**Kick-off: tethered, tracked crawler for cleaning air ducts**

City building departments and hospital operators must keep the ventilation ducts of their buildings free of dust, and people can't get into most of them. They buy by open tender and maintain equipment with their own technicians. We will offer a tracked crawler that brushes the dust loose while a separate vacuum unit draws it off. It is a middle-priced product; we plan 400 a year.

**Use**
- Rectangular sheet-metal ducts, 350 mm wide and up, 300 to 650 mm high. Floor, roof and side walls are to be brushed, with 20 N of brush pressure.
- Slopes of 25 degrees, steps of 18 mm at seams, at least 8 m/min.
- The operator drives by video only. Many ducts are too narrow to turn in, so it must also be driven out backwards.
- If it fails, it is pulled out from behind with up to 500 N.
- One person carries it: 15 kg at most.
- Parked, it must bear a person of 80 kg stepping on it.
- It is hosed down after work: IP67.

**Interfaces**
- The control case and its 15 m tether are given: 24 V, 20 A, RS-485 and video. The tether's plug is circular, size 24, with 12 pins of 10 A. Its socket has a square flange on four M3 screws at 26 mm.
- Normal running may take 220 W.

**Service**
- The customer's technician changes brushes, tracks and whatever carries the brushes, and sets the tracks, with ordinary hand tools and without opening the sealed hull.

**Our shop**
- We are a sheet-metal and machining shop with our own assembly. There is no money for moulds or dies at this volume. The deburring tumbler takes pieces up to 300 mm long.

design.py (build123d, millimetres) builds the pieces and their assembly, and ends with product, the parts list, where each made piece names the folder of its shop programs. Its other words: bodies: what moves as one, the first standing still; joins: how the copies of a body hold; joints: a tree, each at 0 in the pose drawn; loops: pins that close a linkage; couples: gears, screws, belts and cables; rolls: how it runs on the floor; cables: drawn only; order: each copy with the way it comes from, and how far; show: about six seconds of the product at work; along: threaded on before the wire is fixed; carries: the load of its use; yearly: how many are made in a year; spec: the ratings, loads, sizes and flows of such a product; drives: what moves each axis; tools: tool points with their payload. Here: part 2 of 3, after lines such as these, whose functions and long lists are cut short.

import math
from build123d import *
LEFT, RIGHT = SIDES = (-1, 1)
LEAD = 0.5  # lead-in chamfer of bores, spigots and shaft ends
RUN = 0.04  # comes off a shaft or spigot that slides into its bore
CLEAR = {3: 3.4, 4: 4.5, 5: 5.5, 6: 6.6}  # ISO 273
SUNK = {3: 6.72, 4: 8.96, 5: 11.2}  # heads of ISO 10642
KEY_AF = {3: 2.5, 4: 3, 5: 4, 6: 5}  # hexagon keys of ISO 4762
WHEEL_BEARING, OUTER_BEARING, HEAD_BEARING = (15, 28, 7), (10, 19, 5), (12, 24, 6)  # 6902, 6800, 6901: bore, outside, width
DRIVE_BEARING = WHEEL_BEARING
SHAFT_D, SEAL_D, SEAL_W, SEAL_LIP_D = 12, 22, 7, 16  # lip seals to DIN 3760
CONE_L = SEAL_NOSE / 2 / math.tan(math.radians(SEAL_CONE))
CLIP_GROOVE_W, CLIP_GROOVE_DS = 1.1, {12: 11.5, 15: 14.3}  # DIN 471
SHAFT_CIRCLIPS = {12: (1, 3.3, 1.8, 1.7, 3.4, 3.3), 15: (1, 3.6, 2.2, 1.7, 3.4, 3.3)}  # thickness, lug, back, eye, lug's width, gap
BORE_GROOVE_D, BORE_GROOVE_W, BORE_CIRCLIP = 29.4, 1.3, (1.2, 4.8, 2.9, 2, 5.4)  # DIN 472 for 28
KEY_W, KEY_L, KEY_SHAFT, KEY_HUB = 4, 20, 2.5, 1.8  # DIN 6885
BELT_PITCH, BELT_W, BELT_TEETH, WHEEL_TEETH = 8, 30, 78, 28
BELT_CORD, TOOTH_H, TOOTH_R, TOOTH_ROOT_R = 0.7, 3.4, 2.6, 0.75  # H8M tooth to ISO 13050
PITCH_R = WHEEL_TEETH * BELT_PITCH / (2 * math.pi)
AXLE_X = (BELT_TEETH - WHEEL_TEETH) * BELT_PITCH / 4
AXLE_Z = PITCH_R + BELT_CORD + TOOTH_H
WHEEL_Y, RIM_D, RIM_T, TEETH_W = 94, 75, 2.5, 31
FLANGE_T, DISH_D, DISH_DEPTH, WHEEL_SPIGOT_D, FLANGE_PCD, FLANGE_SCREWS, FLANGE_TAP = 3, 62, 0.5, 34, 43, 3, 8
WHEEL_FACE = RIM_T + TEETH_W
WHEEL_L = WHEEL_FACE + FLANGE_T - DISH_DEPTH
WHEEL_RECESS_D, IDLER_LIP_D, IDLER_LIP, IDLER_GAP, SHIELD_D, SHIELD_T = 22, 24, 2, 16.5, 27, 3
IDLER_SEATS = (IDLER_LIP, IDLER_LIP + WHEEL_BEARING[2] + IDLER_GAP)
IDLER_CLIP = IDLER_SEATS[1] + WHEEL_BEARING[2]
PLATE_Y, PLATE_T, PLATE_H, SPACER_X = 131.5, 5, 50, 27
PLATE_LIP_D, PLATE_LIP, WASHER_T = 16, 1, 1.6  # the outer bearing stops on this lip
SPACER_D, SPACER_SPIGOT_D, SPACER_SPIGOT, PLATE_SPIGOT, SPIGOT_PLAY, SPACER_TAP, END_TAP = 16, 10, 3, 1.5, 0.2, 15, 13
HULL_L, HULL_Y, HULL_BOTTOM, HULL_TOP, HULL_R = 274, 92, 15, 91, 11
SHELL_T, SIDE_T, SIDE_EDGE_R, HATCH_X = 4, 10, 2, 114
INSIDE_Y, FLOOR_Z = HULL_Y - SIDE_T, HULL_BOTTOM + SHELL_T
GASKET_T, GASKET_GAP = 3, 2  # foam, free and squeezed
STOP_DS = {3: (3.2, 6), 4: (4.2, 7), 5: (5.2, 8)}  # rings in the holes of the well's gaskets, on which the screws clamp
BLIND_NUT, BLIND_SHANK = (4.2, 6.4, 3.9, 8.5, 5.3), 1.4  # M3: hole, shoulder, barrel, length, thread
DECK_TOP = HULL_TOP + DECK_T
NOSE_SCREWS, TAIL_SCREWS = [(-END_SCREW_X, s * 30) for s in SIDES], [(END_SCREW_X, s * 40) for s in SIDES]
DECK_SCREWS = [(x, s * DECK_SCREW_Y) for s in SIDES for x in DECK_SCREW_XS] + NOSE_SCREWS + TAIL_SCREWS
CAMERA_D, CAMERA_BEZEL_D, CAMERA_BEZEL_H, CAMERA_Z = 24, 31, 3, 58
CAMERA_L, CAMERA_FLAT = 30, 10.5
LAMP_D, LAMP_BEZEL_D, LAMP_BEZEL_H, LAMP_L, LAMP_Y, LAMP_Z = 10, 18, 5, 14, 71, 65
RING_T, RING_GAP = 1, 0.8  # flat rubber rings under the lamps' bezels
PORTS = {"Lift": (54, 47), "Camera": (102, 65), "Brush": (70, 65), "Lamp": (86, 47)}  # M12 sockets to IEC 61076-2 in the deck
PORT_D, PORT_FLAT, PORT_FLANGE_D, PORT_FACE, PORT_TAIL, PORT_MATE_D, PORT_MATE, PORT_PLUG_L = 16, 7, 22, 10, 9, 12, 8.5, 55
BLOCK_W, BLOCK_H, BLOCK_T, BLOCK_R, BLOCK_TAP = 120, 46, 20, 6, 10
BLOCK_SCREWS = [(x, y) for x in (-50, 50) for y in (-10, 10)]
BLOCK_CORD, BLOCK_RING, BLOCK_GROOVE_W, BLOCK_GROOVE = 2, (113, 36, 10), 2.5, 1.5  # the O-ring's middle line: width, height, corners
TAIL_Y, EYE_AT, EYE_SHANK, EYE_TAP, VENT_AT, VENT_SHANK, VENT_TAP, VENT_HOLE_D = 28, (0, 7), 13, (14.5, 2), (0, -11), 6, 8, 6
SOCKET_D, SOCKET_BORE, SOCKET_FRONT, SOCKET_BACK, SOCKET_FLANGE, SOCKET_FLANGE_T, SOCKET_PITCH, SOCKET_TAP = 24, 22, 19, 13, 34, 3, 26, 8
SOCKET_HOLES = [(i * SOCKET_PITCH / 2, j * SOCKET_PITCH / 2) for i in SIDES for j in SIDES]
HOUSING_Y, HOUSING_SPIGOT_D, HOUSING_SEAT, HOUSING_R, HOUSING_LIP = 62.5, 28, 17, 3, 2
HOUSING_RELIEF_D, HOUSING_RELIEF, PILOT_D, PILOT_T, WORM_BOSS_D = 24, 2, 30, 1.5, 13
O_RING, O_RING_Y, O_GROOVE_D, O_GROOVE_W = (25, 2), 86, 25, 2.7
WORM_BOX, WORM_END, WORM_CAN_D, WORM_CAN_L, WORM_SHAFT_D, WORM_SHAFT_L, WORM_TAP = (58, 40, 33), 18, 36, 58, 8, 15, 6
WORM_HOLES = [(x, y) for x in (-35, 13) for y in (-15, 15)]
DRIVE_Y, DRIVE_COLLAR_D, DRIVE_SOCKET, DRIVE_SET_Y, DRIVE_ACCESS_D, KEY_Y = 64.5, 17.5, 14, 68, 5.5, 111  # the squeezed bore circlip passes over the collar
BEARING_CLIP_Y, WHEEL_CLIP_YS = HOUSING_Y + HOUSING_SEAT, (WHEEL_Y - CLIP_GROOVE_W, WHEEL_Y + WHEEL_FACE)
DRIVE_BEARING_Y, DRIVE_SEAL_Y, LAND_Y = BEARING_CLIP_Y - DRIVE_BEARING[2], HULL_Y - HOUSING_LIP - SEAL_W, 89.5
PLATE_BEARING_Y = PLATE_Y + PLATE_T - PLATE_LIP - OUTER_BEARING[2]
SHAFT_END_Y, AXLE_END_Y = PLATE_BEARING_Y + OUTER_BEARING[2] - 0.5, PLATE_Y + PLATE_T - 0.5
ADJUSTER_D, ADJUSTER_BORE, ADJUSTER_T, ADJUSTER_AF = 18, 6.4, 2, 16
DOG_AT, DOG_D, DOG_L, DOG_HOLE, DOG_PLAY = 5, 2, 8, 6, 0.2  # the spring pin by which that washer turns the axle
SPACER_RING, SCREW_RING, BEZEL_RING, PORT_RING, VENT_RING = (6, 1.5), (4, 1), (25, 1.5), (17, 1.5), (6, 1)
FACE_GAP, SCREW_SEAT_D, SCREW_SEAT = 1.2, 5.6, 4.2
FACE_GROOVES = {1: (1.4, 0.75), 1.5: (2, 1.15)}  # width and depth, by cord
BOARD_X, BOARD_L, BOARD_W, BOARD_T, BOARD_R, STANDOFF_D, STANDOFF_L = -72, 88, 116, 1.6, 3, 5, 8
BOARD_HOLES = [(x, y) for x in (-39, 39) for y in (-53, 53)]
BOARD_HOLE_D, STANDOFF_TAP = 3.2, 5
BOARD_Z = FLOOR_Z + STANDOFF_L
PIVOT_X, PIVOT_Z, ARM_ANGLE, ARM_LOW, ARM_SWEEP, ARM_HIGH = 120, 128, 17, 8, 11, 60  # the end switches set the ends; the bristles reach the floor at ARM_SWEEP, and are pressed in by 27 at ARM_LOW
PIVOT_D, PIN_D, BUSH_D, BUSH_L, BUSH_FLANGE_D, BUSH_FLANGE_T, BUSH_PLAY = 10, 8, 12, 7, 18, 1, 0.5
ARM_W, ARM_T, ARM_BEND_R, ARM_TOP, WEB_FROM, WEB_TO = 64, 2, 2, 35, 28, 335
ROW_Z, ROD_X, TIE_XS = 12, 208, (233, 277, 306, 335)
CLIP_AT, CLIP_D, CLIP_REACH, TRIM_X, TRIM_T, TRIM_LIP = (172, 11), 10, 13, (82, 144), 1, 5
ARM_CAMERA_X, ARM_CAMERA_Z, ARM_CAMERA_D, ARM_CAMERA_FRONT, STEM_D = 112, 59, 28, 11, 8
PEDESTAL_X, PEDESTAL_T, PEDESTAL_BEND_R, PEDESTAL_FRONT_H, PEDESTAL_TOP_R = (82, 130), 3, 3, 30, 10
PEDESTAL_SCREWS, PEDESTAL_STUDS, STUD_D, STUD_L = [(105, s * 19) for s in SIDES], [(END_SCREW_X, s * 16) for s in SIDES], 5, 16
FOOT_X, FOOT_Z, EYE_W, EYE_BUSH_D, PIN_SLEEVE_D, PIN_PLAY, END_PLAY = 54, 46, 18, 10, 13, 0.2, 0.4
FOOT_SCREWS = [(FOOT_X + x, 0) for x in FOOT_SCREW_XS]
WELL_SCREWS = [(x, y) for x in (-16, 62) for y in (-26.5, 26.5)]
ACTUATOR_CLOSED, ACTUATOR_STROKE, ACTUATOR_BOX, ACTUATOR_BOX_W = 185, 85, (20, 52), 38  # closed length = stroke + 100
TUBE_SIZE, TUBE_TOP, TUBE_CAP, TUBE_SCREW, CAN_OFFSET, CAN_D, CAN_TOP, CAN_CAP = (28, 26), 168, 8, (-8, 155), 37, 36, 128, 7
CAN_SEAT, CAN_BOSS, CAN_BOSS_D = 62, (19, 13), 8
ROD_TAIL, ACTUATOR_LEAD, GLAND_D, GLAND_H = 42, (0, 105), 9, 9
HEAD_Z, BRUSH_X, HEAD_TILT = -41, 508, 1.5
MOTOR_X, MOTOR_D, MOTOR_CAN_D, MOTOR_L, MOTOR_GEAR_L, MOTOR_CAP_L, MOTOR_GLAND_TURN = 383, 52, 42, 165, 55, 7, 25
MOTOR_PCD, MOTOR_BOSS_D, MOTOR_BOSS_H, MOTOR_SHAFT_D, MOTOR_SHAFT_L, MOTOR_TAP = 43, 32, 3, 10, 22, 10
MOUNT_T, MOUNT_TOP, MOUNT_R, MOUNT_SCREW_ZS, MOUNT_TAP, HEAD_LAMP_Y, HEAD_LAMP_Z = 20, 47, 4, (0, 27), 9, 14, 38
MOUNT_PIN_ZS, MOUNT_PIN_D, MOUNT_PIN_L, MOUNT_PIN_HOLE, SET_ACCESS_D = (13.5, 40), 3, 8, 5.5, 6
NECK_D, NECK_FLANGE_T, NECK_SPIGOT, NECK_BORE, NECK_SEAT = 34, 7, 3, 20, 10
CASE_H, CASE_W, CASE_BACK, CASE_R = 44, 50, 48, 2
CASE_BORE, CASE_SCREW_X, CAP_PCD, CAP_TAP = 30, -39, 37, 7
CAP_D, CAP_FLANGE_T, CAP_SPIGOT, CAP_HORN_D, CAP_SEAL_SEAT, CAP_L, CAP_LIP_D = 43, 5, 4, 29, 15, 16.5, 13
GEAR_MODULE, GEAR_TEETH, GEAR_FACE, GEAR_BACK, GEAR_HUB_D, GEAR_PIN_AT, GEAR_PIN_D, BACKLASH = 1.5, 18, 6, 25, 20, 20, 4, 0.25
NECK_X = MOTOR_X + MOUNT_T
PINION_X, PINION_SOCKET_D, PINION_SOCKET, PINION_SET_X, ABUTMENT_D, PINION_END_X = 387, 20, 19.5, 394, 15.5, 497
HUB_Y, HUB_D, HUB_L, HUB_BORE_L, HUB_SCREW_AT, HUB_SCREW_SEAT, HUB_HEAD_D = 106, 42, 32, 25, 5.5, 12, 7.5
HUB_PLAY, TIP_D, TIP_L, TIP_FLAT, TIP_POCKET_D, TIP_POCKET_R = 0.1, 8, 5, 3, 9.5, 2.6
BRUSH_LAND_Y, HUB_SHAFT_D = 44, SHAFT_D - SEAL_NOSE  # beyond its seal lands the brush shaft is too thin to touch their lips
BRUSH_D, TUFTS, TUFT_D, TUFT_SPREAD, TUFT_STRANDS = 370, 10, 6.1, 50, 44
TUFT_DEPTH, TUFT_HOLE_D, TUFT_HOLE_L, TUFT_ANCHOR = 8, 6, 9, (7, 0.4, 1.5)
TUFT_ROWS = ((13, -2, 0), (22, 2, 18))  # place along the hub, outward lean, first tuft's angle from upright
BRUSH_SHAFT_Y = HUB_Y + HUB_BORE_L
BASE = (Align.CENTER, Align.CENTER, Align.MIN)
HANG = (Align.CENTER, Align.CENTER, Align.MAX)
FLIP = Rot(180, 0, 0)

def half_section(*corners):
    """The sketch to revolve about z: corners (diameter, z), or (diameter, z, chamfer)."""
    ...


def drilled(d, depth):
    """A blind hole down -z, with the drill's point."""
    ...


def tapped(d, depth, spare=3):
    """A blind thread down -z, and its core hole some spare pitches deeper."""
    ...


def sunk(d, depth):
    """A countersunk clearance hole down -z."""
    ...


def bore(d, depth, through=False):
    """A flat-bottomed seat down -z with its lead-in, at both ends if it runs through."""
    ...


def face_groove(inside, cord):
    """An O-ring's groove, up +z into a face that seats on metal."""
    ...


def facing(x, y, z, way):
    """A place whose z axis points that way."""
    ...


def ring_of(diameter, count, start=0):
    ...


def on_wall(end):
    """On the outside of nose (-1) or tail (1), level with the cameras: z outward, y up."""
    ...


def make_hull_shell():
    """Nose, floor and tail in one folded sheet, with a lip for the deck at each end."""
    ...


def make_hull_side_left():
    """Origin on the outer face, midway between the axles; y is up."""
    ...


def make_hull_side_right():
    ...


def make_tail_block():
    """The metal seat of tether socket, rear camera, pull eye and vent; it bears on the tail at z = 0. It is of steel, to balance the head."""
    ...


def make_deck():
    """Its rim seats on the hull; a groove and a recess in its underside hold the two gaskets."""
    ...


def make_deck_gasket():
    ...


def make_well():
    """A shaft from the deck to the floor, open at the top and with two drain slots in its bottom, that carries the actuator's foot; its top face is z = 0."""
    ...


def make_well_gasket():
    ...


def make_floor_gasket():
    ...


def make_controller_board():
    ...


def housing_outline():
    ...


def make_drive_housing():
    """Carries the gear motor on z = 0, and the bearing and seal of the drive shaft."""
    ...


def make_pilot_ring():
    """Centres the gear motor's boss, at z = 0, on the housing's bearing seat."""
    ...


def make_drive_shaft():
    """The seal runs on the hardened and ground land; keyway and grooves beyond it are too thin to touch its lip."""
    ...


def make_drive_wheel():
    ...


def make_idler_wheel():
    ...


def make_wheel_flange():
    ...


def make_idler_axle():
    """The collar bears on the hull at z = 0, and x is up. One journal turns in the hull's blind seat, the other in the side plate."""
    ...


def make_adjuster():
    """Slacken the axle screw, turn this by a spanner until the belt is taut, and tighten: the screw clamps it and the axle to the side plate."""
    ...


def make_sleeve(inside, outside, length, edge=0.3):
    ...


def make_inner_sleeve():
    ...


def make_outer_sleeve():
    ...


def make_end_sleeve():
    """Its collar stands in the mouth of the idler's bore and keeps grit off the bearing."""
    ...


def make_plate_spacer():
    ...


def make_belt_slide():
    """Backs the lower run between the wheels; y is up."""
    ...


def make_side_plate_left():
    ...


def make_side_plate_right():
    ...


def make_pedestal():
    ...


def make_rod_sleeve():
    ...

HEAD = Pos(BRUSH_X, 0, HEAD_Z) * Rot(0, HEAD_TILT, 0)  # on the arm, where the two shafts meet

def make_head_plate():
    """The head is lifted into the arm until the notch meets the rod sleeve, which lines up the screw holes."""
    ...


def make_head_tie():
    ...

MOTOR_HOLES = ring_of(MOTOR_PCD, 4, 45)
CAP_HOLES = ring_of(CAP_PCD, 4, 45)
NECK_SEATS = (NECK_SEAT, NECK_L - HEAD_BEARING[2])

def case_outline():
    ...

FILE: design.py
def make_gear_case():
    """Origin where the two shafts meet; z runs along the brush shaft and y is up."""
    with BuildPart() as case:
        extrude(case_outline(), CASE_W / 2, both=True)
        with Locations((0, 0, CASE_W / 2)):
            add(bore(CASE_BORE, CASE_W, through=True), mode=Mode.SUBTRACT)
        with Locations(facing(-CASE_BACK, 0, 0, "-x")):
            add(bore(NECK_D, CASE_BACK - GEAR_BACK), mode=Mode.SUBTRACT)
            Cylinder(CASE_BORE / 2, CASE_BACK, align=HANG, mode=Mode.SUBTRACT)
        with Locations((0, 0, CASE_W / 2), facing(0, 0, -CASE_W / 2, "-z")), Locations(*CAP_HOLES):
            add(tapped(3, CAP_TAP), mode=Mode.SUBTRACT)
        with Locations(facing(CASE_SCREW_X, CASE_H / 2, 0, "+y"), facing(CASE_SCREW_X, -CASE_H / 2, 0, "-y")):
            add(sunk(4, CASE_H / 2), mode=Mode.SUBTRACT)
    return case.part


def make_bearing_cap():
    """Its lip runs close round the shaft, and shields the seal from grit."""
    seat, pilot = HEAD_BEARING[1], CASE_BORE - RUN
    with BuildPart() as cap:
        revolve(half_section((seat, -CAP_SPIGOT, LEAD), (pilot, -CAP_SPIGOT, LEAD), (pilot, 0), (CAP_D, 0), (CAP_D, CAP_FLANGE_T, LEAD), (CAP_HORN_D, CAP_FLANGE_T), (CAP_HORN_D, CAP_L, LEAD),
                             (CAP_LIP_D, CAP_L), (CAP_LIP_D, CAP_SEAL_SEAT), (SEAL_D, CAP_SEAL_SEAT), (SEAL_D, HEAD_BEARING[2], 0.3), (seat, HEAD_BEARING[2])))
        with Locations(*CAP_HOLES):
            Hole(CLEAR[3] / 2)
    return cap.part


def make_pinion_shaft():
    collar, end = NECK_X + NECK_SEATS[0] - PINION_X, PINION_END_X - PINION_X
    with BuildPart() as shaft:
        revolve(half_section((0, 0), (PINION_SOCKET_D, 0, LEAD), (PINION_SOCKET_D, collar - 2, LEAD), (ABUTMENT_D, collar - 2), (ABUTMENT_D, collar), (SHAFT_D, collar), (SHAFT_D, end, LEAD), (0, end)))
        with Locations(facing(0, 0, 0, "-z")):
            add(drilled(MOTOR_SHAFT_D, PINION_SOCKET), mode=Mode.SUBTRACT)
            add(bore(MOTOR_SHAFT_D, 2 * LEAD), mode=Mode.SUBTRACT)
        with Locations(facing(0, 0, PINION_SET_X - PINION_X, "+x")):
            Cylinder(2.5, PINION_SOCKET_D, align=BASE, mode=Mode.SUBTRACT)  # M5 set screw
        with Locations(facing(0, 0, BRUSH_X - GEAR_PIN_AT - PINION_X, "+x")):
            Hole(GEAR_PIN_D / 2)
    return shaft.part


def make_brush_shaft():
    """The seals run on hardened and ground lands. Each end stops on its hub's floor and has a flat at +y, so that the cross screw finds its thread."""
    tip = BRUSH_SHAFT_Y - TIP_L
    with BuildPart() as shaft:
        revolve(half_section((0, 0), (SHAFT_D, 0), (SHAFT_D, BRUSH_LAND_Y), (HUB_SHAFT_D, BRUSH_LAND_Y + CONE_L), (HUB_SHAFT_D, tip, LEAD), (TIP_D, tip),
                             (TIP_D, BRUSH_SHAFT_Y, LEAD), (0, BRUSH_SHAFT_Y)))
        with Locations((0, TIP_FLAT, tip)):
            Box(SHAFT_D, SHAFT_D, TIP_L, align=(Align.CENTER, Align.MIN, Align.MIN), mode=Mode.SUBTRACT)
        mirror(about=Plane.XY)
        with Locations((0, 0, -GEAR_BACK)):
            add(make_sleeve(CLIP_GROOVE_DS[SHAFT_D], SEAL_D, CLIP_GROOVE_W, 0), mode=Mode.SUBTRACT)
        with Locations(facing(0, 0, GEAR_PIN_AT, "+x")):
            Hole(GEAR_PIN_D / 2)
        with Locations(*[facing(0, 0, s * (HUB_Y + HUB_SCREW_AT), "+x") for s in SIDES]):
            Hole(2)  # M4
    return shaft.part


TUFT_PLACES = [Pos(0, 0, along) * Rot(0, 0, 90 + first + 360 * k / TUFTS) * Rot(0, 90 - lean, 0) for along, lean, first in TUFT_ROWS for k in range(TUFTS)]
TUFT_FLOOR = HUB_D / 2 - TUFT_DEPTH


HUB_BORE, HUB_ROUND_L = HUB_SHAFT_D + HUB_PLAY, HUB_BORE_L - TIP_L + LEAD


def tip_pocket():
    """The D-shaped end of a hub's bore."""
    with BuildSketch() as pocket:
        Circle(TIP_POCKET_D / 2)
        with Locations((0, TIP_FLAT + HUB_PLAY)):
            Rectangle(HUB_D, HUB_D, align=(Align.CENTER, Align.MIN), mode=Mode.SUBTRACT)
        fillet(pocket.vertices().group_by(Axis.Y)[-1], TIP_POCKET_R)
    return pocket.face()


def make_brush_hub():
    with BuildPart() as hub:
        Cylinder(HUB_D / 2, HUB_L, align=BASE)
        chamfer(hub.edges().filter_by(GeomType.CIRCLE), 2 * LEAD)
        with Locations(facing(0, 0, 0, "-z")):
            add(bore(HUB_BORE, HUB_ROUND_L), mode=Mode.SUBTRACT)
        extrude(tip_pocket(), HUB_BORE_L, mode=Mode.SUBTRACT)
        with Locations(*[place * Pos(0, 0, HUB_D / 2 + 1) for place in TUFT_PLACES]):
            add(drilled(TUFT_HOLE_D, TUFT_HOLE_L + 1), mode=Mode.SUBTRACT)
        with Locations(facing(HUB_SCREW_SEAT, 0, HUB_SCREW_AT, "+x")):
            Hole(CLEAR[4] / 2)
            Cylinder(HUB_HEAD_D / 2, HUB_D, align=BASE, mode=Mode.SUBTRACT)  # for the head of the M4 cross screw
    return hub.part


# ---------------------------------------------------------------- bought units

def make_track_belt():
    """Double-sided HTD 8M belt round both wheels."""
    straight, wrap = 2 * AXLE_X, math.pi * PITCH_R

    def place(s):
        turn, s = divmod(s, straight + wrap)
        round_wheel = Pos(AXLE_X, 0) * Rot(0, 0, -math.degrees((s - straight) / PITCH_R))
        return Rot(0, 0, 180 * turn) * (Pos(s - AXLE_X, 0) if s < straight else round_wheel) * Pos(0, PITCH_R)

    def teeth(way, shift):
        foot, waist = TOOTH_R + TOOTH_ROOT_R, TOOTH_H - TOOTH_R
        half = [(foot, 0), (foot - TOOTH_ROOT_R * math.sqrt(0.5), TOOTH_ROOT_R * (1 - math.sqrt(0.5))), (TOOTH_R, waist)]
        tooth, edges = [*[(-x, y) for x, y in half], (0, TOOTH_H), *half[::-1]], []
        spots = [[(place((k + shift) * BELT_PITCH) * Pos(x, way * (BELT_CORD + y))).position for x, y in tooth] for k in range(BELT_TEETH)]
        for points, after in zip(spots, spots[1:] + spots[:1]):
            edges += [*[Edge.make_three_point_arc(*points[k:k + 3]) for k in (0, 2, 4)], Edge.make_line(points[-1], after[0])]
        return Wire(edges)

    with BuildPart() as belt:
        extrude(Face(teeth(1, 0.5), [teeth(-1, 0)]), BELT_W / 2, both=True)
    return belt.part


def make_tuft():
    """A folded bundle of nylon filaments, up +z from its fold."""
    with BuildPart() as tuft:
        Cylinder(TUFT_D / 2, TUFT_DEPTH, align=BASE)
        with Locations((0, 0, TUFT_DEPTH / 3)):
            Box(*TUFT_ANCHOR)  # the flat wire in the fold, whose ends cut into the hub
        strands, golden = [], math.pi * (3 - math.sqrt(5))
        for k in range(TUFT_STRANDS):
            way, share = Vector(math.cos(k * golden), math.sin(k * golden)), (k + 0.5) / TUFT_STRANDS
            root, tip = way * (TUFT_D / 2 - 0.3) * math.sqrt(share), way * TUFT_SPREAD / 2 * share**0.7
            length = math.sqrt(BRUSH_D**2 / 4 - tip.Y**2) - TUFT_FLOOR - 7 * k % 5
            ends = ((root + Vector(0, 0, TUFT_DEPTH), 0.28), (tip + Vector(0, 0, length), 0.65))
            strands.append(Solid.make_loft([Wire.make_polygon([at + Vector(x, y) for x, y in ring_of(2 * r, 3, 40 * k)]) for at, r in ends], ruled=True))
        add(strands)
    return tuft.part


def make_mitre_gear():
    """Straight mitre gear, the cone's apex at the origin and its hub up +z."""
    cone, m = GEAR_TEETH * GEAR_MODULE / math.sqrt(2), GEAR_MODULE
    toe = 1 - GEAR_FACE / cone
    on_cone = lambda h, f=1: (f * (cone + h) * math.sqrt(2), f * (cone - h) / math.sqrt(2))
    involute = lambda r: math.tan(a := math.acos(cone * math.cos(math.radians(20)) / r)) - a
    gap = lambda h: (math.pi * m / 2 + BACKLASH) / 2 / cone + involute(cone + max(h, -0.75 * m)) - involute(cone)
    flank = [((cone + h) * math.cos(gap(h)) - cone, (cone + h) * math.sin(gap(h))) for h in (-1.25 * m, -0.7 * m, 0, 0.5 * m, 1.3 * m)]
    corners = [Vector(on_cone(h)[0] / 2, s * w, on_cone(h)[1]) for s in SIDES for h, w in flank[::s]]
    with BuildPart() as gear:
        root, heel = on_cone(-1.4 * m, toe), on_cone(-2 * m)
        revolve(half_section((SHAFT_D, root[1]), root, on_cone(m, toe), on_cone(m), heel, (GEAR_HUB_D, heel[1]), (GEAR_HUB_D, GEAR_BACK - 1), (ABUTMENT_D, GEAR_BACK - 1), (ABUTMENT_D, GEAR_BACK), (SHAFT_D, GEAR_BACK, 0.3)))
        with PolarLocations(0, GEAR_TEETH):
            add(Solid.make_loft([Wire.make_polygon([c * f for c in corners]) for f in (0.9 * toe, 1.05)], ruled=True), mode=Mode.SUBTRACT)
        with Locations(facing(0, 0, GEAR_PIN_AT, "+x")):
            Hole(GEAR_PIN_D / 2)
    return gear.part


def make_motor_shaft(d, length):
    """A gear motor's output, with its flat at +x."""
    with BuildPart() as shaft:
        revolve(half_section((0, -8), (d - 0.02, -8), (d - 0.02, length, LEAD), (0, length)))
        with Locations((d - 1, 0, length)):
            Box(d, d, length - 3, align=HANG, mode=Mode.SUBTRACT)
    return shaft.part


def make_worm_gearbox():
    with BuildPart() as box:
        extrude(housing_outline(), -WORM_BOX[2])
        Cylinder((WORM_BOSS_D - RUN) / 2, 1, align=BASE)
        Hole(WORM_SHAFT_D / 2 + 0.05, 8)
        with Locations(*WORM_HOLES):
            Hole(2, WORM_TAP)
    return box.part


def make_worm_motor():
    with BuildPart() as motor:
        with Locations(facing(WORM_END - WORM_BOX[0], 0, -WORM_BOX[2] / 2, "-x")):
            add(Solid.revolve(half_section((0, 0), (WORM_CAN_D, 0), (WORM_CAN_D, WORM_CAN_L, 1), (12, WORM_CAN_L), (12, WORM_CAN_L + 3), (0, WORM_CAN_L + 3)), 360, Axis.Z))
    return motor.part


def make_brush_gearbox():
    with BuildPart() as box:
        revolve(half_section((0, -MOTOR_GEAR_L), (MOTOR_D, -MOTOR_GEAR_L, LEAD), (MOTOR_D, 0, LEAD), (MOTOR_BOSS_D - RUN, 0), (MOTOR_BOSS_D - RUN, MOTOR_BOSS_H, LEAD), (0, MOTOR_BOSS_H)))
        Hole(MOTOR_SHAFT_D / 2 + 0.05, 8)
        with Locations(*MOTOR_HOLES):
            Hole(2, MOTOR_TAP)
    return box.part


def make_brush_motor():
    with BuildPart() as can:
        revolve(half_section((0, MOTOR_CAP_L - MOTOR_L), (MOTOR_CAN_D, MOTOR_CAP_L - MOTOR_L), (MOTOR_CAN_D, -MOTOR_GEAR_L), (0, -MOTOR_GEAR_L)))
    return can.part


def make_gland(root):
    """The cable gland of a sealed unit, from that far inside its wall, z = 0."""
    with BuildPart() as gland:
        revolve(half_section((0, -root), (GLAND_D, -root), (GLAND_D, GLAND_H, 1.5), (0, GLAND_H)))
        with BuildSketch(Plane.XY.offset(2)):
            RegularPolygon(GLAND_D / 2 + LEAD, 6, major_radius=False)
        extrude(amount=GLAND_H / 2)
    return gland.part


MOTOR_GLAND = Rot(0, 0, MOTOR_GLAND_TURN) * facing(0, MOTOR_CAN_D / 2, MOTOR_CAP_L - MOTOR_L - GLAND_D / 2 - LEAD, "+y")


def make_brush_motor_cap():
    with BuildPart() as cap:
        revolve(half_section((0, -MOTOR_L - 2), (18, -MOTOR_L - 2, LEAD), (18, -MOTOR_L), (MOTOR_CAN_D, -MOTOR_L, 2), (MOTOR_CAN_D, MOTOR_CAP_L - MOTOR_L), (0, MOTOR_CAP_L - MOTOR_L)))
        with Locations(MOTOR_GLAND):
            add(make_gland(8))
    return cap.part


def make_actuator_case():
    """The foot's pin is the origin, the rod runs up z, and the motor lies at +x."""
    low, high = ACTUATOR_BOX
    with BuildPart() as case:
        with BuildSketch(Plane.XY.offset(low)):
            with Locations((CAN_OFFSET / 2, 0)):
                SlotCenterToCenter(CAN_OFFSET, ACTUATOR_BOX_W)
        extrude(amount=high - low)
        fillet(case.edges().group_by(Axis.Z)[0] + case.edges().group_by(Axis.Z)[-1], 1.5)
        with BuildSketch(Plane.XY.offset(high)):
            RectangleRounded(*TUBE_SIZE, 2)
        extrude(amount=TUBE_TOP - TUBE_CAP - high)
        with Locations((0, 0, ROD_TAIL - 1)):
            Cylinder(EYE_W / 2 + 0.15, TUBE_TOP, align=BASE, mode=Mode.SUBTRACT)
        with Locations((CAN_OFFSET, 0)):  # the motor's can, on a raised seat with a seam
            add(Solid.revolve(half_section((0, high - 2), (CAN_D + 1, high - 2), (CAN_D + 1, CAN_SEAT, LEAD), (CAN_D - 1, CAN_SEAT), (CAN_D - 1, CAN_SEAT + 1), (CAN_D, CAN_SEAT + 1),
                                           (CAN_D, CAN_TOP - CAN_CAP), (0, CAN_TOP - CAN_CAP)), 360, Axis.Z))
        with Locations(*[(CAN_BOSS[0], s * CAN_BOSS[1], high) for s in SIDES]):  # the seat's two screws on their bosses
            Cylinder(CAN_BOSS_D / 2, CAN_SEAT - high - 1, align=BASE)
            with Locations((0, 0, CAN_SEAT - high - 1)):
                add(make_screw("cap", 3, 6))
        with Locations(*[facing(TUBE_SCREW[0], s * TUBE_SIZE[1] / 2, TUBE_SCREW[1], way) for s, way in zip(SIDES, ("-y", "+y"))]):  # the wiper cap's screws
            add(make_screw("button", 3, 3))
        with Locations(facing(ACTUATOR_LEAD[0], TUBE_SIZE[1] / 2, ACTUATOR_LEAD[1], "+y")):
            add(make_gland(2))
        Box(EYE_W, EYE_W, low, align=BASE)
        with Locations(facing(0, 0, 0, "+y")):
            Cylinder(EYE_W / 2, EYE_W)
            Hole(EYE_BUSH_D / 2)
    return case.part


def make_actuator_tube_cap():
    """The wiper cap, and the dark cover of the end switches down the tube's underside."""
    with BuildPart() as cap:
        with BuildSketch(Plane.XY.offset(TUBE_TOP - TUBE_CAP)):
            RectangleRounded(TUBE_SIZE[0] + 3, TUBE_SIZE[1] + 2, 3)
            Circle(EYE_W / 2 + 0.15, mode=Mode.SUBTRACT)
        extrude(amount=TUBE_CAP)
        with Locations((-TUBE_SIZE[0] / 2, 0, ACTUATOR_BOX[1])):
            Box(1.5, TUBE_SIZE[1] - 2, TUBE_TOP - TUBE_CAP - ACTUATOR_BOX[1], align=(Align.MAX, Align.CENTER, Align.MIN))
    return cap.part


def make_actuator_motor_cap():
    with BuildPart() as cap:
        with Locations((CAN_OFFSET, 0, CAN_TOP)):
            Cylinder(CAN_D / 2, CAN_CAP, align=HANG)
        fillet(cap.edges().group_by(Axis.Z)[-1], 3)
    return cap.part


def make_actuator_rod():
    """Its eye is the origin."""
    with BuildPart() as rod:
        revolve(half_section((0, ROD_TAIL - ACTUATOR_CLOSED), (EYE_W, ROD_TAIL - ACTUATOR_CLOSED), (EYE_W, EYE_W / 2, 1.5), (0, EYE_W / 2)))
        with Locations(facing(0, 0, 0, "+y")):
            Hole(EYE_BUSH_D / 2)
    return rod.part


def make_eye_bush():
    with BuildPart() as bush:
        Cylinder(EYE_BUSH_D / 2, EYE_W)
        Hole((PIN_D + RUN) / 2)
    return bush.part


def make_hull_camera():
    """The bezel bears on z = 0 over its O-ring and looks up +z, with y up in the picture; the lens stands behind the window."""
    with BuildPart() as camera:
        revolve(half_section((0, -CAMERA_L), (CAMERA_D, -CAMERA_L, 1), (CAMERA_D, 0), (CAMERA_BEZEL_D, 0), (CAMERA_BEZEL_D, CAMERA_BEZEL_H, 1), (CAMERA_D, CAMERA_BEZEL_H), (CAMERA_D, 1.5),
                             (18, 1.5), (18, -4), (12, -4), (12, 0), (8, 0), (0, -1)))
        add(face_groove(*BEZEL_RING), mode=Mode.SUBTRACT)
        with Locations((0, CAMERA_FLAT)):
            Box(CAMERA_D, CAMERA_D, CAMERA_L, align=(Align.CENTER, Align.MIN, Align.MAX), mode=Mode.SUBTRACT)
    return camera.part


def make_camera_window():
    with BuildPart() as window:
        with Locations((0, 0, 0.5)):
            Cylinder(CAMERA_D / 2, 1.5, align=BASE)
    return window.part


def make_arm_camera():
    """Stands on z = 0 by a stem, and looks along +x."""
    eye = ARM_CAMERA_Z - ARM_TOP
    with BuildPart() as camera:
        revolve(half_section((0, -8), (STEM_D, -8, LEAD), (STEM_D, 0), (14, 0), (14, 2, LEAD), (9, 2), (9, eye - 4), (0, eye - 4)))
        with Locations(facing(ARM_CAMERA_FRONT - 2, 0, eye, "+x")):
            add(Solid.revolve(half_section((0, -15), (10, -15), (22, -8), (ARM_CAMERA_D, -2), (ARM_CAMERA_D, 2, 1), (CAMERA_D, 2), (CAMERA_D, 0.5), (20, 0.5), (18, -3), (10, -3), (10, -0.5), (0, -1)), 360, Axis.Z))
    return camera.part


def make_lamp():
    with BuildPart() as lamp:
        revolve(half_section((0, -LAMP_L), (LAMP_D, -LAMP_L, LEAD), (LAMP_D, 0), (LAMP_BEZEL_D, 0), (LAMP_BEZEL_D, LAMP_BEZEL_H, 1.5), (12, LAMP_BEZEL_H), (12, 3), (0, 3)))
    return lamp.part


def make_lamp_lens():
    with BuildPart() as lens:
        with Locations((0, 0, 3)):
            Cylinder(6, 3.5, align=BASE)
        fillet(lens.edges().group_by(Axis.Z)[-1], 1.4)
    return lens.part


def make_tether_socket():
    """Its square flange bears on the tail block, z = 0, over an O-ring."""
    mouth, floor = SOCKET_D - 3, SOCKET_FLANGE_T + 2
    with BuildPart() as socket:
        with BuildSketch():
            RectangleRounded(SOCKET_FLANGE, SOCKET_FLANGE, 3)
            with Locations(*SOCKET_HOLES):
                Circle(CLEAR[3] / 2, mode=Mode.SUBTRACT)
        extrude(amount=SOCKET_FLANGE_T)
        revolve(half_section((0, -SOCKET_BACK), (mouth, -SOCKET_BACK, LEAD), (mouth, 0), (SOCKET_D, 0), (SOCKET_D, SOCKET_FRONT, LEAD), (mouth, SOCKET_FRONT), (mouth, floor), (0, floor)))
        add(face_groove(*BEZEL_RING), mode=Mode.SUBTRACT)
        with Locations(*[(x, y, floor) for x, y in ring_of(14, 9) + ring_of(5.5, 3)]):
            Cylinder(0.75, 10, align=BASE)
        with Locations((0, mouth / 2, floor)):
            Box(2.2, 1.2, SOCKET_FRONT, align=BASE, mode=Mode.SUBTRACT)  # for the plug's key
    return socket.part


def make_vent():
    """Lets air through its membrane, but no water; the hexagon bears on z = 0 over an O-ring."""
    with BuildPart() as vent:
        with BuildSketch():
            RegularPolygon(5, 6, major_radius=False)
        extrude(amount=3)
        revolve(half_section((2, -VENT_SHANK), (6, -VENT_SHANK, LEAD), (6, 3), (9, 3), (9, 5, LEAD), (0, 5), (0, 2), (2, 2)))
        add(face_groove(*VENT_RING), mode=Mode.SUBTRACT)
    return vent.part


def make_port_socket():
    """Rear-mounted M12 socket: its flange bears on the deck's underside, z = 0, over an O-ring, and its flat keeps it from turning."""
    floor = PORT_FACE - PORT_MATE - 0.5
    with BuildPart() as socket:
        revolve(half_section((0, -PORT_TAIL), (PORT_D, -PORT_TAIL), (PORT_D, -3), (PORT_FLANGE_D, -3), (PORT_FLANGE_D, 0), (PORT_D, 0), (PORT_D, PORT_FACE, LEAD),
                             (PORT_MATE_D, PORT_FACE), (PORT_MATE_D, floor), (8.4, floor), (8.4, PORT_FACE - 0.5), (0, PORT_FACE - 0.5)))
        with Locations(FLIP):
            add(face_groove(*PORT_RING), mode=Mode.SUBTRACT)
        with Locations((0, PORT_FLAT)):
            Box(PORT_D, PORT_D, PORT_FACE, align=(Align.CENTER, Align.MIN, Align.MIN), mode=Mode.SUBTRACT)
        with Locations((0, 4.2, floor)):
            Box(0.9, 0.8, PORT_FACE, align=BASE, mode=Mode.SUBTRACT)  # for the plug's key
    return socket.part


def make_port_plug():
    """Straight M12 plug; z = 0 is the front of its threaded ring."""
    with BuildPart() as plug:
        revolve(half_section((8.7, 0), (PORT_MATE_D, 0, 0.4), (PORT_MATE_D, PORT_MATE), (20, PORT_MATE, 0.4), (20, 14, 0.4), (19, 14), (19, PORT_PLUG_L - 10), (17.4, PORT_PLUG_L - 10),
                             (17.4, PORT_PLUG_L, 2), (0, PORT_PLUG_L), (0, PORT_MATE + 0.5), (8.7, PORT_MATE + 0.5)))
    return plug.part


def make_eye_bolt():
    with BuildPart() as bolt:
        revolve(half_section((0, -EYE_SHANK), (6, -EYE_SHANK, LEAD), (6, 0), (20, 0), (20, 2.7), (4.5, 6), (0, 6)))
        with Locations(facing(0, 0, 18, "+y")):
            Torus(14, 4)
    return bolt.part


def make_cable_clip():
    """Nylon P-clip: its legs lie on z = 0, the screw is the origin, and the cables run along y."""
    with BuildPart() as clip:
        with BuildSketch(Plane.XZ):
            with Locations((CLIP_REACH, CLIP_D / 2 + 1.2)):
                Circle(CLIP_D / 2 + 1.2)
            with Locations((-5, 0)):
                Rectangle(CLIP_REACH + 5, 2.4, align=Align.MIN)
            with Locations((CLIP_REACH, CLIP_D / 2 + 1.2)):
                Circle(CLIP_D / 2, mode=Mode.SUBTRACT)
        extrude(amount=5, both=True)
        Hole(2.2)
    return clip.part


def make_edge_trim():
    """Grips the right cheek's lower edge, where the leads leave the arm; the edge is z = 0."""
    with BuildPart() as trim:
        with BuildSketch(Plane.YZ.offset(TRIM_X[0])):
            with Locations((0, -TRIM_T)):
                RectangleRounded(ARM_T + 2 * TRIM_T, TRIM_LIP + TRIM_T, TRIM_T, align=(Align.CENTER, Align.MIN))
            Rectangle(ARM_T - 0.1, TRIM_LIP, align=(Align.CENTER, Align.MIN), mode=Mode.SUBTRACT)
        extrude(amount=TRIM_X[1] - TRIM_X[0])
    return trim.part


def make_screw(kind, d, length):
    """ISO 4762 "cap", ISO 7380 "button", ISO 10642 "sunk" or ISO 4026 "set" screw."""
    shank = [(0, -length), (d, -length, 0.1 * d)]
    with BuildPart() as screw:
        if kind == "cap":
            head, top, key = {3: 5.5, 4: 7, 5: 8.5, 6: 10}[d], d, KEY_AF[d]
            revolve(half_section(*shank, (d, 0), (head, 0), (head, top, 0.1 * d), (0, top)))
        elif kind == "button":
            head, top, key = {3: 5.7, 4: 7.6, 5: 9.5, 6: 10.5}[d], 0.55 * d, {3: 2, 4: 2.5, 5: 3, 6: 4}[d]
            with BuildSketch(Plane.XZ):
                with BuildLine():
                    Polyline((0.45 * d, top), (0, top), (0, -length), (0.4 * d, -length), (d / 2, 0.1 * d - length), (d / 2, 0), (head / 2, 0), (head / 2, 0.08 * d))
                    RadiusArc((head / 2, 0.08 * d), (0.45 * d, top), -0.6 * head)
                make_face()
            revolve()
        elif kind == "sunk":
            top, key = 0, {3: 2, 4: 2.5, 5: 3}[d]
            revolve(half_section(*shank, (d, (d - SUNK[d]) / 2), (SUNK[d], 0), (0, 0)))
        else:
            top, key = 0, d / 2
            revolve(half_section(*shank, (d, 0), (0, 0)))
        with BuildSketch(Plane.XY.offset(top)):
            RegularPolygon(key / 2, 6, major_radius=False)
        extrude(amount=-0.45 * d, mode=Mode.SUBTRACT)
    return screw.part


def make_nut(d, flats, height):
    with BuildPart() as nut:
        with BuildSketch():
            RegularPolygon(flats / 2, 6, major_radius=False)
            Circle(d / 2, mode=Mode.SUBTRACT)
        extrude(amount=height)
    return nut.part


def make_lock_nut(d, flats, height, over_all):
    """ISO 10511."""
    with BuildPart() as nut:
        add(make_nut(d, flats, height))
        revolve(half_section((d, height), (0.94 * flats, height), (0.8 * flats, over_all), (d, over_all)))
    return nut.part


def make_stud():
    """Self-clinching; z = 0 is the sheet's underside."""
    with BuildPart() as stud:
        revolve(half_section((0, 0), (STUD_D, 0), (STUD_D, STUD_L, 0.6), (0, STUD_L)))
    return stud.part


def make_blind_nut(d=3):
    """A closed self-clinching nut; its shoulder bears on the sheet's underside, z = 0."""
    shank, shoulder, barrel, length, depth = BLIND_NUT
    with BuildPart() as nut:
        revolve(half_section((d, BLIND_SHANK), (shank, BLIND_SHANK), (shank, 0), (shoulder, 0), (shoulder, -2), (barrel, -2), (barrel, -length, LEAD), (0, -length),
                             (0, BLIND_SHANK - depth), (d, BLIND_SHANK - depth)))
    return nut.part


def make_standoff():
    """A tapped stud to ISO 13918, welded onto the floor, which so needs no hole."""
    with BuildPart() as standoff:
        revolve(half_section((0, 0), (STANDOFF_D + 1.5, 0), (STANDOFF_D + 1.5, 0.8), (STANDOFF_D, 0.8), (STANDOFF_D, STANDOFF_L), (0, STANDOFF_L)))
        with Locations((0, 0, STANDOFF_L)):
            Hole(1.5, STANDOFF_TAP)
    return standoff.part


def make_bearing_ring(size, outer):
    inside, outside, width = size
    parting = inside + 0.32 * (outside - inside)
    return make_sleeve(parting + 0.5, outside, width) if outer else make_sleeve(inside, parting, width)


def make_lip_seal(d):
    """Type AS: the back with the dust lip is z = 0, and the open side with the spring faces up +z."""
    case = SEAL_D - 1.6
    with BuildPart() as seal:
        revolve(half_section((d + 2, 0), (SEAL_D, 0, LEAD), (SEAL_D, SEAL_W, LEAD), (case, SEAL_W), (case, 2), (d + 3.4, 2), (d + 4.2, 5.5), (d + 2.6, 6.6), (d, 5), (d + 2, 1.8), (d, 0.5)))
    return seal.part


def make_o_ring(inside, cord):
    with BuildPart() as ring:
        Torus((inside + cord) / 2, cord / 2)
    return ring.part

def make_block_ring():
    """An O-ring as it lies in the tail block's groove."""
    with BuildPart() as ring:
        with BuildSketch(mode=Mode.PRIVATE) as line:
            RectangleRounded(*BLOCK_RING)
        with BuildSketch(Plane.YZ):
            with Locations((BLOCK_RING[1] / 2, 0)):
                Circle(BLOCK_CORD / 2)
        sweep(path=line.wire())
    return ring.part


def make_shaft_circlip(d):
    """DIN 471, drawn in its groove."""
    inner, (thickness, lug, back, eye, wide, gap) = CLIP_GROOVE_DS[d] / 2, SHAFT_CIRCLIPS[d]
    across = gap / 2 + wide / 2
    with BuildPart() as ring:
        with BuildSketch() as flat:
            with Locations((0, 0.2 * back)):
                Circle(inner + 0.8 * back)
            with Locations((-across, -0.6 * inner), (across, -0.6 * inner)):
                Rectangle(wide, inner + lug, align=(Align.CENTER, Align.MAX))
            Circle(inner + lug, mode=Mode.INTERSECT)
            Circle(inner, mode=Mode.SUBTRACT)
            Rectangle(gap, inner + 2 * lug, align=(Align.CENTER, Align.MAX), mode=Mode.SUBTRACT)
            fillet(flat.vertices(), 0.15 * back)
            down = math.sqrt((inner + lug - eye) ** 2 - across**2)
            with Locations((-across, -down), (across, -down)):
                Circle(eye / 2, mode=Mode.SUBTRACT)
        extrude(amount=thickness)
    return ring.part


def make_bore_circlip():
    """DIN 472 for 28, drawn in its groove."""
    outer, (thickness, lug, back, eye, gap) = BORE_GROOVE_D / 2, BORE_CIRCLIP
    reach, across = outer - lug + eye, gap / 2 + eye
    turn = math.asin(across / reach)
    with BuildPart() as ring:
        with BuildSketch() as flat:
            Circle(outer + back)
            with Locations((0, -0.2 * back)):
                Circle(outer - 0.8 * back, mode=Mode.SUBTRACT)
            with Locations(Rot(0, 0, math.degrees(turn))), Locations((-gap / 4, -outer)):
                Rectangle(2 * eye + gap / 2, 2 * lug)
            mirror(about=Plane.YZ)
            Circle(outer, mode=Mode.INTERSECT)
            Rectangle(gap, 2 * outer, align=(Align.CENTER, Align.MAX), mode=Mode.SUBTRACT)
            fillet(flat.vertices(), 0.2 * back)
            with Locations(*[(side * across, -reach * math.cos(turn)) for side in SIDES]):
                Circle(eye / 2, mode=Mode.SUBTRACT)
        extrude(amount=thickness)
    return ring.part


def make_key():
    with BuildPart() as key:
        with BuildSketch():
            SlotOverall(KEY_L, KEY_W)
        extrude(amount=KEY_W)
    return key.part


def make_spring_pin(d, length):
    with BuildPart() as pin:
        revolve(half_section((0.6 * d, 0), (d, 0, 0.1 * d), (d, -length, 0.1 * d), (0.6 * d, -length)))
        Box(0.5, d, length, align=(Align.CENTER, Align.MAX, Align.MAX), mode=Mode.SUBTRACT)
    return pin.part


def make_pivot_bush():
    with BuildPart() as bush:
        revolve(half_section((PIVOT_D, BUSH_FLANGE_T), (BUSH_FLANGE_D, BUSH_FLANGE_T), (BUSH_FLANGE_D, 0), (BUSH_D, 0), (BUSH_D, BUSH_FLANGE_T - BUSH_L, 0.3), (PIVOT_D, BUSH_FLANGE_T - BUSH_L)))
    return bush.part


# ---------------------------------------------------------------- places

def outward(side, x, y, z=AXLE_Z):
    """On that side, y from the middle plane, with z pointing outward."""
    return facing(x, side * y, z, "+y" if side == RIGHT else "-y")


def both(x, y, z=AXLE_Z, on=Pos()):
    return [on * outward(side, x, y, z) for side in SIDES]


def spot(place, x=0, y=0, z=0):
    return [round(v, 3) for v in (place * Pos(x, y, z)).position]


def heading(place, x, y, z):
    return [round(b - a, 3) for a, b in zip(spot(place), spot(place, x, y, z))]


ARM = Pos(PIVOT_X, 0, PIVOT_Z) * Rot(0, ARM_ANGLE, 0) * Rot(0, 0, 180)  # its +y is the left side
ROD_AT = spot(ARM, ROD_X, 0, ROW_Z)
ACTUATOR_L = math.hypot(ROD_AT[0] - FOOT_X, ROD_AT[2] - FOOT_Z)
ACTUATOR = Pos(FOOT_X, 0, FOOT_Z) * Rot(0, math.degrees(math.atan2(ROD_AT[0] - FOOT_X, ROD_AT[2] - FOOT_Z)), 0)
ARM_CAMERA = ARM * Pos(ARM_CAMERA_X, 0, ARM_TOP)
CLIP = ARM * Pos(*CLIP_AT, ARM_TOP - ARM_T) * FLIP * Rot(0, 0, 90)
GEARS = ARM * HEAD
BRUSH_AT = spot(GEARS)


def along_head(x):
    """On the motor's axis: z forward, y up."""
    return GEARS * Pos(x - BRUSH_X, 0, 0) * Rot(0, 90, 0) * Rot(0, 0, 90)


def across_head(y):
    """On the brush shaft, left and right: z outward, y up but for the turn that brings the gears into mesh."""
    return [outward(side, BRUSH_AT[0], y, BRUSH_AT[2]) * Rot(0, 0, 90 + side * (90 + ARM_ANGLE - HEAD_TILT - 360 / GEAR_TEETH)) for side in SIDES]


def driving(y, x=AXLE_X):
    """On the drive shafts, or on the axles at x: z outward, x up."""
    return [outward(side, x, y) * Rot(0, 0, -90 * side) for side in SIDES]


def in_groove(cord):
    """Where an O-ring lies in its face groove."""
    return Pos(0, 0, FACE_GROOVES[cord][1] / 2)


def pinion(x):
    """On the pinion shaft: z forward, x down."""
    return along_head(x) * Rot(0, 0, -90)


WHEELS = driving(WHEEL_Y) + both(-AXLE_X, WHEEL_Y)
IDLER_BEARINGS = [outward(side, -AXLE_X, WHEEL_Y + z) for side in SIDES for z in IDLER_SEATS]
NECK_BEARINGS = [along_head(NECK_X + z) for z in NECK_SEATS]
BEZEL_X, PORT_PLUG_Z = HULL_L / 2 + RING_GAP, HULL_TOP + PORT_FACE - PORT_MATE
BLOCK = on_wall(1)
SOCKET, EYE, VENT = (BLOCK * Pos(*at, BLOCK_T) for at in ((-TAIL_Y, 0), EYE_AT, VENT_AT))
SOCKET_BACK_X = HULL_L / 2 + BLOCK_T - SOCKET_BACK
CAMERA_HOLES = [on_wall(-1), BLOCK * Pos(TAIL_Y, 0)]
HULL_CAMERAS = [CAMERA_HOLES[0], CAMERA_HOLES[1] * Pos(0, 0, BLOCK_T)]
HULL_LAMPS = [facing(end * BEZEL_X, side * LAMP_Y, LAMP_Z, way) for end, way in ((-1, "-x"), (1, "+x")) for side in SIDES]
HEAD_LAMPS = [along_head(NECK_X) * Pos(-side * HEAD_LAMP_Y, HEAD_LAMP_Z) for side in SIDES]
UNDER_BEZEL, INSIDE_WALL = Pos(0, 0, -(RING_T + RING_GAP) / 2), Pos(0, 0, -SHELL_T) * FLIP
GASKETS, FLOOR_GASKET = (Pos(0, 0, z - (GASKET_T - GASKET_GAP) / 2) for z in (HULL_TOP, FLOOR_Z))
SHAFT_ENDS = both(AXLE_X, PLATE_BEARING_Y + OUTER_BEARING[2] + WASHER_T)  # the large washer covers the outer bearing, just clear of the plate
ADJUSTERS = driving(PLATE_Y + PLATE_T, -AXLE_X)
SPACERS = [outward(side, end * SPACER_X, HULL_Y) for side in SIDES for end in SIDES]
MOTOR_SCREWS = [place * Pos(x, y) for place in both(AXLE_X, HULL_Y) for x, y in WORM_HOLES]
BRUSH_SHAFT = across_head(0)[0]
BRUSH_GEAR = BRUSH_SHAFT
CAPS = both(0, CASE_W / 2, 0, GEARS)[::-1]
PINION_GEAR = pinion(BRUSH_X) * FLIP

if __name__ == "__main__":
    drive_housing, drive_shaft, drive_wheel, idler_wheel, wheel_flange = make_drive_housing(), make_drive_shaft(), make_drive_wheel(), make_idler_wheel(), make_wheel_flange()
    idler_axle, adjuster, plate_spacer, belt_slide = make_idler_axle(), make_adjuster(), make_plate_spacer(), make_belt_slide()
    inner_sleeve, outer_sleeve, end_sleeve, rod_sleeve, pilot_ring = make_inner_sleeve(), make_outer_sleeve(), make_end_sleeve(), make_rod_sleeve(), make_pilot_ring()
    head_plate, head_tie, bearing_cap, brush_hub, tuft, mitre_gear = make_head_plate(), make_head_tie(), make_bearing_cap(), make_brush_hub(), make_tuft(), make_mitre_gear()
    track_belt, worm_gearbox, worm_motor, worm_shaft = make_track_belt(), make_worm_gearbox(), make_worm_motor(), make_motor_shaft(WORM_SHAFT_D, WORM_SHAFT_L)
    hull_camera, camera_window, lamp, lamp_lens, port_socket, port_plug = make_hull_camera(), make_camera_window(), make_lamp(), make_lamp_lens(), make_port_socket(), make_port_plug()
    wheel_inner, wheel_outer, drive_inner, drive_outer, plate_inner, plate_outer, head_inner, head_outer = (
        make_bearing_ring(size, outer) for size in (WHEEL_BEARING, DRIVE_BEARING, OUTER_BEARING, HEAD_BEARING) for outer in (False, True))
    lip_seal, drive_seal, key, pivot_bush, eye_bush = make_lip_seal(SHAFT_D), make_lip_seal(DRIVE_BEARING[0]), make_key(), make_pivot_bush(), make_eye_bush()
    gear_pin, mount_pin, dog_pin = make_spring_pin(GEAR_PIN_D, GEAR_HUB_D), make_spring_pin(MOUNT_PIN_D, MOUNT_PIN_L), make_spring_pin(DOG_D, DOG_L)
    o_ring, spacer_ring, screw_ring, bezel_ring, port_ring, vent_ring = (make_o_ring(*size) for size in (O_RING, SPACER_RING, SCREW_RING, BEZEL_RING, PORT_RING, VENT_RING))
    lamp_seal = make_sleeve(LAMP_D, 17, RING_T, 0)
    stops, blind_nut, stud, stud_nut = {d: make_sleeve(*size, GASKET_GAP, 0) for d, size in STOP_DS.items()}, make_blind_nut(), make_stud(), make_lock_nut(STUD_D, 8, 4.7, 6.2)
    shaft_clip, bearing_clip, bore_clip = make_shaft_circlip(SHAFT_D), make_shaft_circlip(DRIVE_BEARING[0]), make_bore_circlip()
    washer_m6, large_washer, standoff = make_sleeve(6.4, 12, WASHER_T, 0), make_sleeve(6.4, 18, WASHER_T, 0), make_standoff()
    camera_nut, lamp_nut, port_nut = make_nut(CAMERA_D, 27, 4), make_nut(LAMP_D, 14, 3), make_nut(PORT_D, 19, 3)
    sunk_m3x8, sunk_m3x12, sunk_m4x12, sunk_m4x35, sunk_m5x16, sunk_m5x20 = (make_screw("sunk", *size) for size in ((3, 8), (3, 12), (4, 12), (4, 35), (5, 16), (5, 20)))
    cap_m3x6, cap_m3x10, cap_m4x16, cap_m4x25, cap_m4x35, cap_m5x12, cap_m5x16 = (make_screw("cap", *size) for size in ((3, 6), (3, 10), (4, 16), (4, 25), (4, 35), (5, 12), (5, 16)))
    button_m3x8, button_m5x10, button_m5x12, button_m6x12 = (make_screw("button", *size) for size in ((3, 8), (5, 10), (5, 12), (6, 12)))
    set_m5x5 = make_screw("set", 5, 5)

    assembly = Compound(children=[
        make_hull_shell(),  # Hull shell-1
        outward(LEFT, 0, HULL_Y) * make_hull_side_left(),  # Left hull side-1
        outward(RIGHT, 0, HULL_Y) * make_hull_side_right(),  # Right hull side-1
        *[Pos(x, y, HULL_TOP - SHELL_T) * blind_nut for x, y in NOSE_SCREWS],  # Nose nut
        *[Pos(x, y, HULL_TOP - SHELL_T) * blind_nut for x, y in TAIL_SCREWS],  # Tail nut
        GASKETS * make_deck_gasket(),  # Deck gasket-1
        *[Pos(x, y, HULL_TOP) * stops[3] for x, y in WELL_SCREWS],  # Deck stop ring
        *[Pos(x, y, HULL_TOP) * stops[4] for x, y in PEDESTAL_SCREWS],  # Pedestal stop ring
        Pos(0, 0, HULL_TOP) * make_deck(),  # Deck-1
        *[Pos(x, y, DECK_TOP) * sunk_m3x12 for x, y in DECK_SCREWS + WELL_SCREWS],  # Deck screw
        Pos(0, 0, HULL_TOP) * make_well(),  # Actuator well-1
        GASKETS * make_well_gasket(),  # Well gasket-1
        FLOOR_GASKET * make_floor_gasket(),  # Floor gasket-1
        *[Pos(x, y, FLOOR_Z) * stops[5] for x, y in FOOT_SCREWS],  # Floor stop ring
        Pos(*PORTS["Lift"], HULL_TOP) * port_socket,  # Lift socket-1
        Pos(*PORTS["Camera"], HULL_TOP) * port_socket,  # Camera socket-1
        Pos(*PORTS["Brush"], HULL_TOP) * port_socket,  # Brush socket-1
        Pos(*PORTS["Lamp"], HULL_TOP) * port_socket,  # Lamp socket-1
        Pos(*PORTS["Lift"], PORT_PLUG_Z) * port_plug,  # Lift plug-1
        Pos(*PORTS["Camera"], PORT_PLUG_Z) * port_plug,  # Camera plug-1
        Pos(*PORTS["Brush"], PORT_PLUG_Z) * port_plug,  # Brush plug-1
        Pos(*PORTS["Lamp"], PORT_PLUG_Z) * port_plug,  # Lamp plug-1
        *[Pos(x, y, HULL_TOP) * FLIP * in_groove(PORT_RING[1]) * port_ring for x, y in PORTS.values()],  # Deck socket seal
        *[Pos(x, y, DECK_TOP) * port_nut for x, y in PORTS.values()],  # Deck socket nut
        *[Pos(BOARD_X + x, y, FLOOR_Z) * standoff for x, y in BOARD_HOLES],  # Standoff
        Pos(BOARD_X, 0, BOARD_Z) * make_controller_board(),  # Controller board-1
        *[Pos(BOARD_X + x, y, BOARD_Z + BOARD_T) * cap_m3x6 for x, y in BOARD_HOLES],  # Board screw
        *[place * hull_camera for place in HULL_CAMERAS],  # Hull camera
        *[place * Pos(0, 0, 1) * camera_window for place in HULL_CAMERAS],  # Hull camera window
        *[place * in_groove(BEZEL_RING[1]) * bezel_ring for place in HULL_CAMERAS],  # Camera seal
        *[place * INSIDE_WALL * camera_nut for place in CAMERA_HOLES],  # Camera nut
        *[place * lamp for place in HULL_LAMPS + HEAD_LAMPS],  # Lamp
        *[place * lamp_lens for place in HULL_LAMPS + HEAD_LAMPS],  # Lamp lens
        *[place * UNDER_BEZEL * lamp_seal for place in HULL_LAMPS],  # Lamp seal
        *[place * Pos(0, 0, -RING_GAP) * INSIDE_WALL * lamp_nut for place in HULL_LAMPS],  # Lamp nut
        BLOCK * make_tail_block(),  # Tail block-1
        BLOCK * Pos(0, 0, BLOCK_GROOVE / 2) * make_block_ring(),  # Block O-ring-1
        *[BLOCK * Pos(x, y) * INSIDE_WALL * cap_m5x12 for x, y in BLOCK_SCREWS],  # Block screw
        SOCKET * make_tether_socket(),  # Tether socket-1
        SOCKET * in_groove(BEZEL_RING[1]) * bezel_ring,  # Socket seal-1
        *[SOCKET * Pos(x, y, SOCKET_FLANGE_T) * cap_m3x10 for x, y in SOCKET_HOLES],  # Socket screw
        EYE * Rot(0, 0, 90) * make_eye_bolt(),  # Pull eye-1
        VENT * make_vent(),  # Vent-1
        VENT * in_groove(VENT_RING[1]) * vent_ring,  # Vent O-ring-1

        *[place * worm_gearbox for place in both(AXLE_X, HOUSING_Y)],  # Track gearbox
        *[place * worm_motor for place in both(AXLE_X, HOUSING_Y)],  # Track motor
        *[place * worm_shaft for place in driving(HOUSING_Y)],  # Track motor shaft
        *[place * drive_housing for place in both(AXLE_X, HOUSING_Y)],  # Drive housing
        *[place * pilot_ring for place in both(AXLE_X, HOUSING_Y)],  # Pilot ring
        *[place * o_ring for place in both(AXLE_X, O_RING_Y)],  # Housing O-ring
        *[place * sunk_m4x35 for place in MOTOR_SCREWS],  # Track motor screw
        *[place * Pos(0, 0, 0.6 - SCREW_SEAT) * screw_ring for place in MOTOR_SCREWS],  # Screw O-ring
        *[place * drive_shaft for place in driving(DRIVE_Y)],  # Drive shaft
        *[place * at * set_m5x5 for at in (facing(WORM_SHAFT_D / 2 + 4, 0, 0, "+x"), facing(0, WORM_SHAFT_D / 2 + 5, 0, "+y")) for place in driving(DRIVE_SET_Y)],  # Drive set screw
        *[place * drive_inner for place in both(AXLE_X, DRIVE_BEARING_Y)],  # Drive bearing inner ring
        *[place * drive_outer for place in both(AXLE_X, DRIVE_BEARING_Y)],  # Drive bearing outer ring
        *[place * wheel_inner for place in IDLER_BEARINGS],  # Wheel bearing inner ring
        *[place * wheel_outer for place in IDLER_BEARINGS],  # Wheel bearing outer ring
        *[place * bore_clip for place in both(AXLE_X, DRIVE_BEARING_Y - BORE_CIRCLIP[0]) + both(-AXLE_X, WHEEL_Y + IDLER_CLIP)],  # Bore circlip
        *[place * bearing_clip for place in driving(BEARING_CLIP_Y + 0.05)],  # Bearing circlip
        *[place * shaft_clip for y in WHEEL_CLIP_YS for place in driving(y + 0.05)],  # Shaft circlip
        *[place * drive_seal for place in both(AXLE_X, DRIVE_SEAL_Y)],  # Drive seal
        *[place * facing(SHAFT_D / 2 - KEY_SHAFT, 0, 0, "+x") * key for place in driving(KEY_Y)],  # Wheel key
        *[place * drive_wheel for place in WHEELS[:2]],  # Drive wheel
        *[place * idler_wheel for place in WHEELS[2:]],  # Idler wheel
        *[place * Pos(0, 0, WHEEL_FACE) * wheel_flange for place in WHEELS],  # Wheel flange
        *[place * Pos(x, y, WHEEL_L) * sunk_m3x8 for place in WHEELS for x, y in ring_of(FLANGE_PCD, FLANGE_SCREWS)],  # Flange screw
        *[place * track_belt for place in both(0, WHEEL_Y + RIM_T + TEETH_W / 2)],  # Track belt
        *[place * idler_axle for place in driving(HULL_Y, -AXLE_X)],  # Idler axle
        *[place * Pos(-DOG_AT, 0) * dog_pin for place in driving(AXLE_END_Y - DOG_HOLE + DOG_L, -AXLE_X)],  # Axle pin
        *[place * inner_sleeve for place in both(-AXLE_X, WHEEL_Y + IDLER_SEATS[1] - IDLER_GAP)],  # Inner sleeve
        *[place * outer_sleeve for place in both(-AXLE_X, WHEEL_Y + IDLER_SEATS[1] - IDLER_GAP)],  # Outer sleeve
        *[place * end_sleeve for place in both(-AXLE_X, WHEEL_Y + IDLER_CLIP)],  # End sleeve
        *[place * plate_spacer for place in SPACERS],  # Plate spacer
        *[place * Pos(0, 0, -SPACER_SPIGOT - FACE_GAP / 2) * spacer_ring for place in SPACERS],  # Spacer O-ring
        *[place * Pos(0, 0, -SIDE_T) * FLIP * cap_m5x16 for place in SPACERS],  # Spacer screw
        *[facing(0, side * (HULL_Y + PLATE_Y) / 2, AXLE_Z, "-y") * belt_slide for side in SIDES],  # Belt slide
        outward(LEFT, 0, PLATE_Y) * make_side_plate_left(),  # Left side plate-1
        outward(RIGHT, 0, PLATE_Y) * make_side_plate_right(),  # Right side plate-1
        *[outward(side, end * SPACER_X, PLATE_Y + PLATE_T) * sunk_m5x16 for side in SIDES for end in SIDES],  # Plate screw
        *[place * plate_inner for place in both(AXLE_X, PLATE_BEARING_Y)],  # Plate bearing inner ring
        *[place * plate_outer for place in both(AXLE_X, PLATE_BEARING_Y)],  # Plate bearing outer ring
        *[place * washer_m6 for place in both(AXLE_X, PLATE_BEARING_Y + OUTER_BEARING[2])],  # Shaft washer
        *[place * large_washer for place in SHAFT_ENDS],  # Axle washer
        *[place * adjuster for place in ADJUSTERS],  # Belt adjuster
        *[place * Pos(0, 0, under) * button_m6x12 for places, under in ((SHAFT_ENDS, WASHER_T), (ADJUSTERS, ADJUSTER_T)) for place in places],  # Axle screw

        Pos(0, 0, DECK_TOP) * make_pedestal(),  # Pedestal-1
        *[Pos(x, y, DECK_TOP + PEDESTAL_T) * cap_m4x16 for x, y in PEDESTAL_SCREWS],  # Pedestal bolt
        *[Pos(x, y, HULL_TOP + GASKET_GAP) * stud for x, y in PEDESTAL_STUDS],  # Pedestal stud
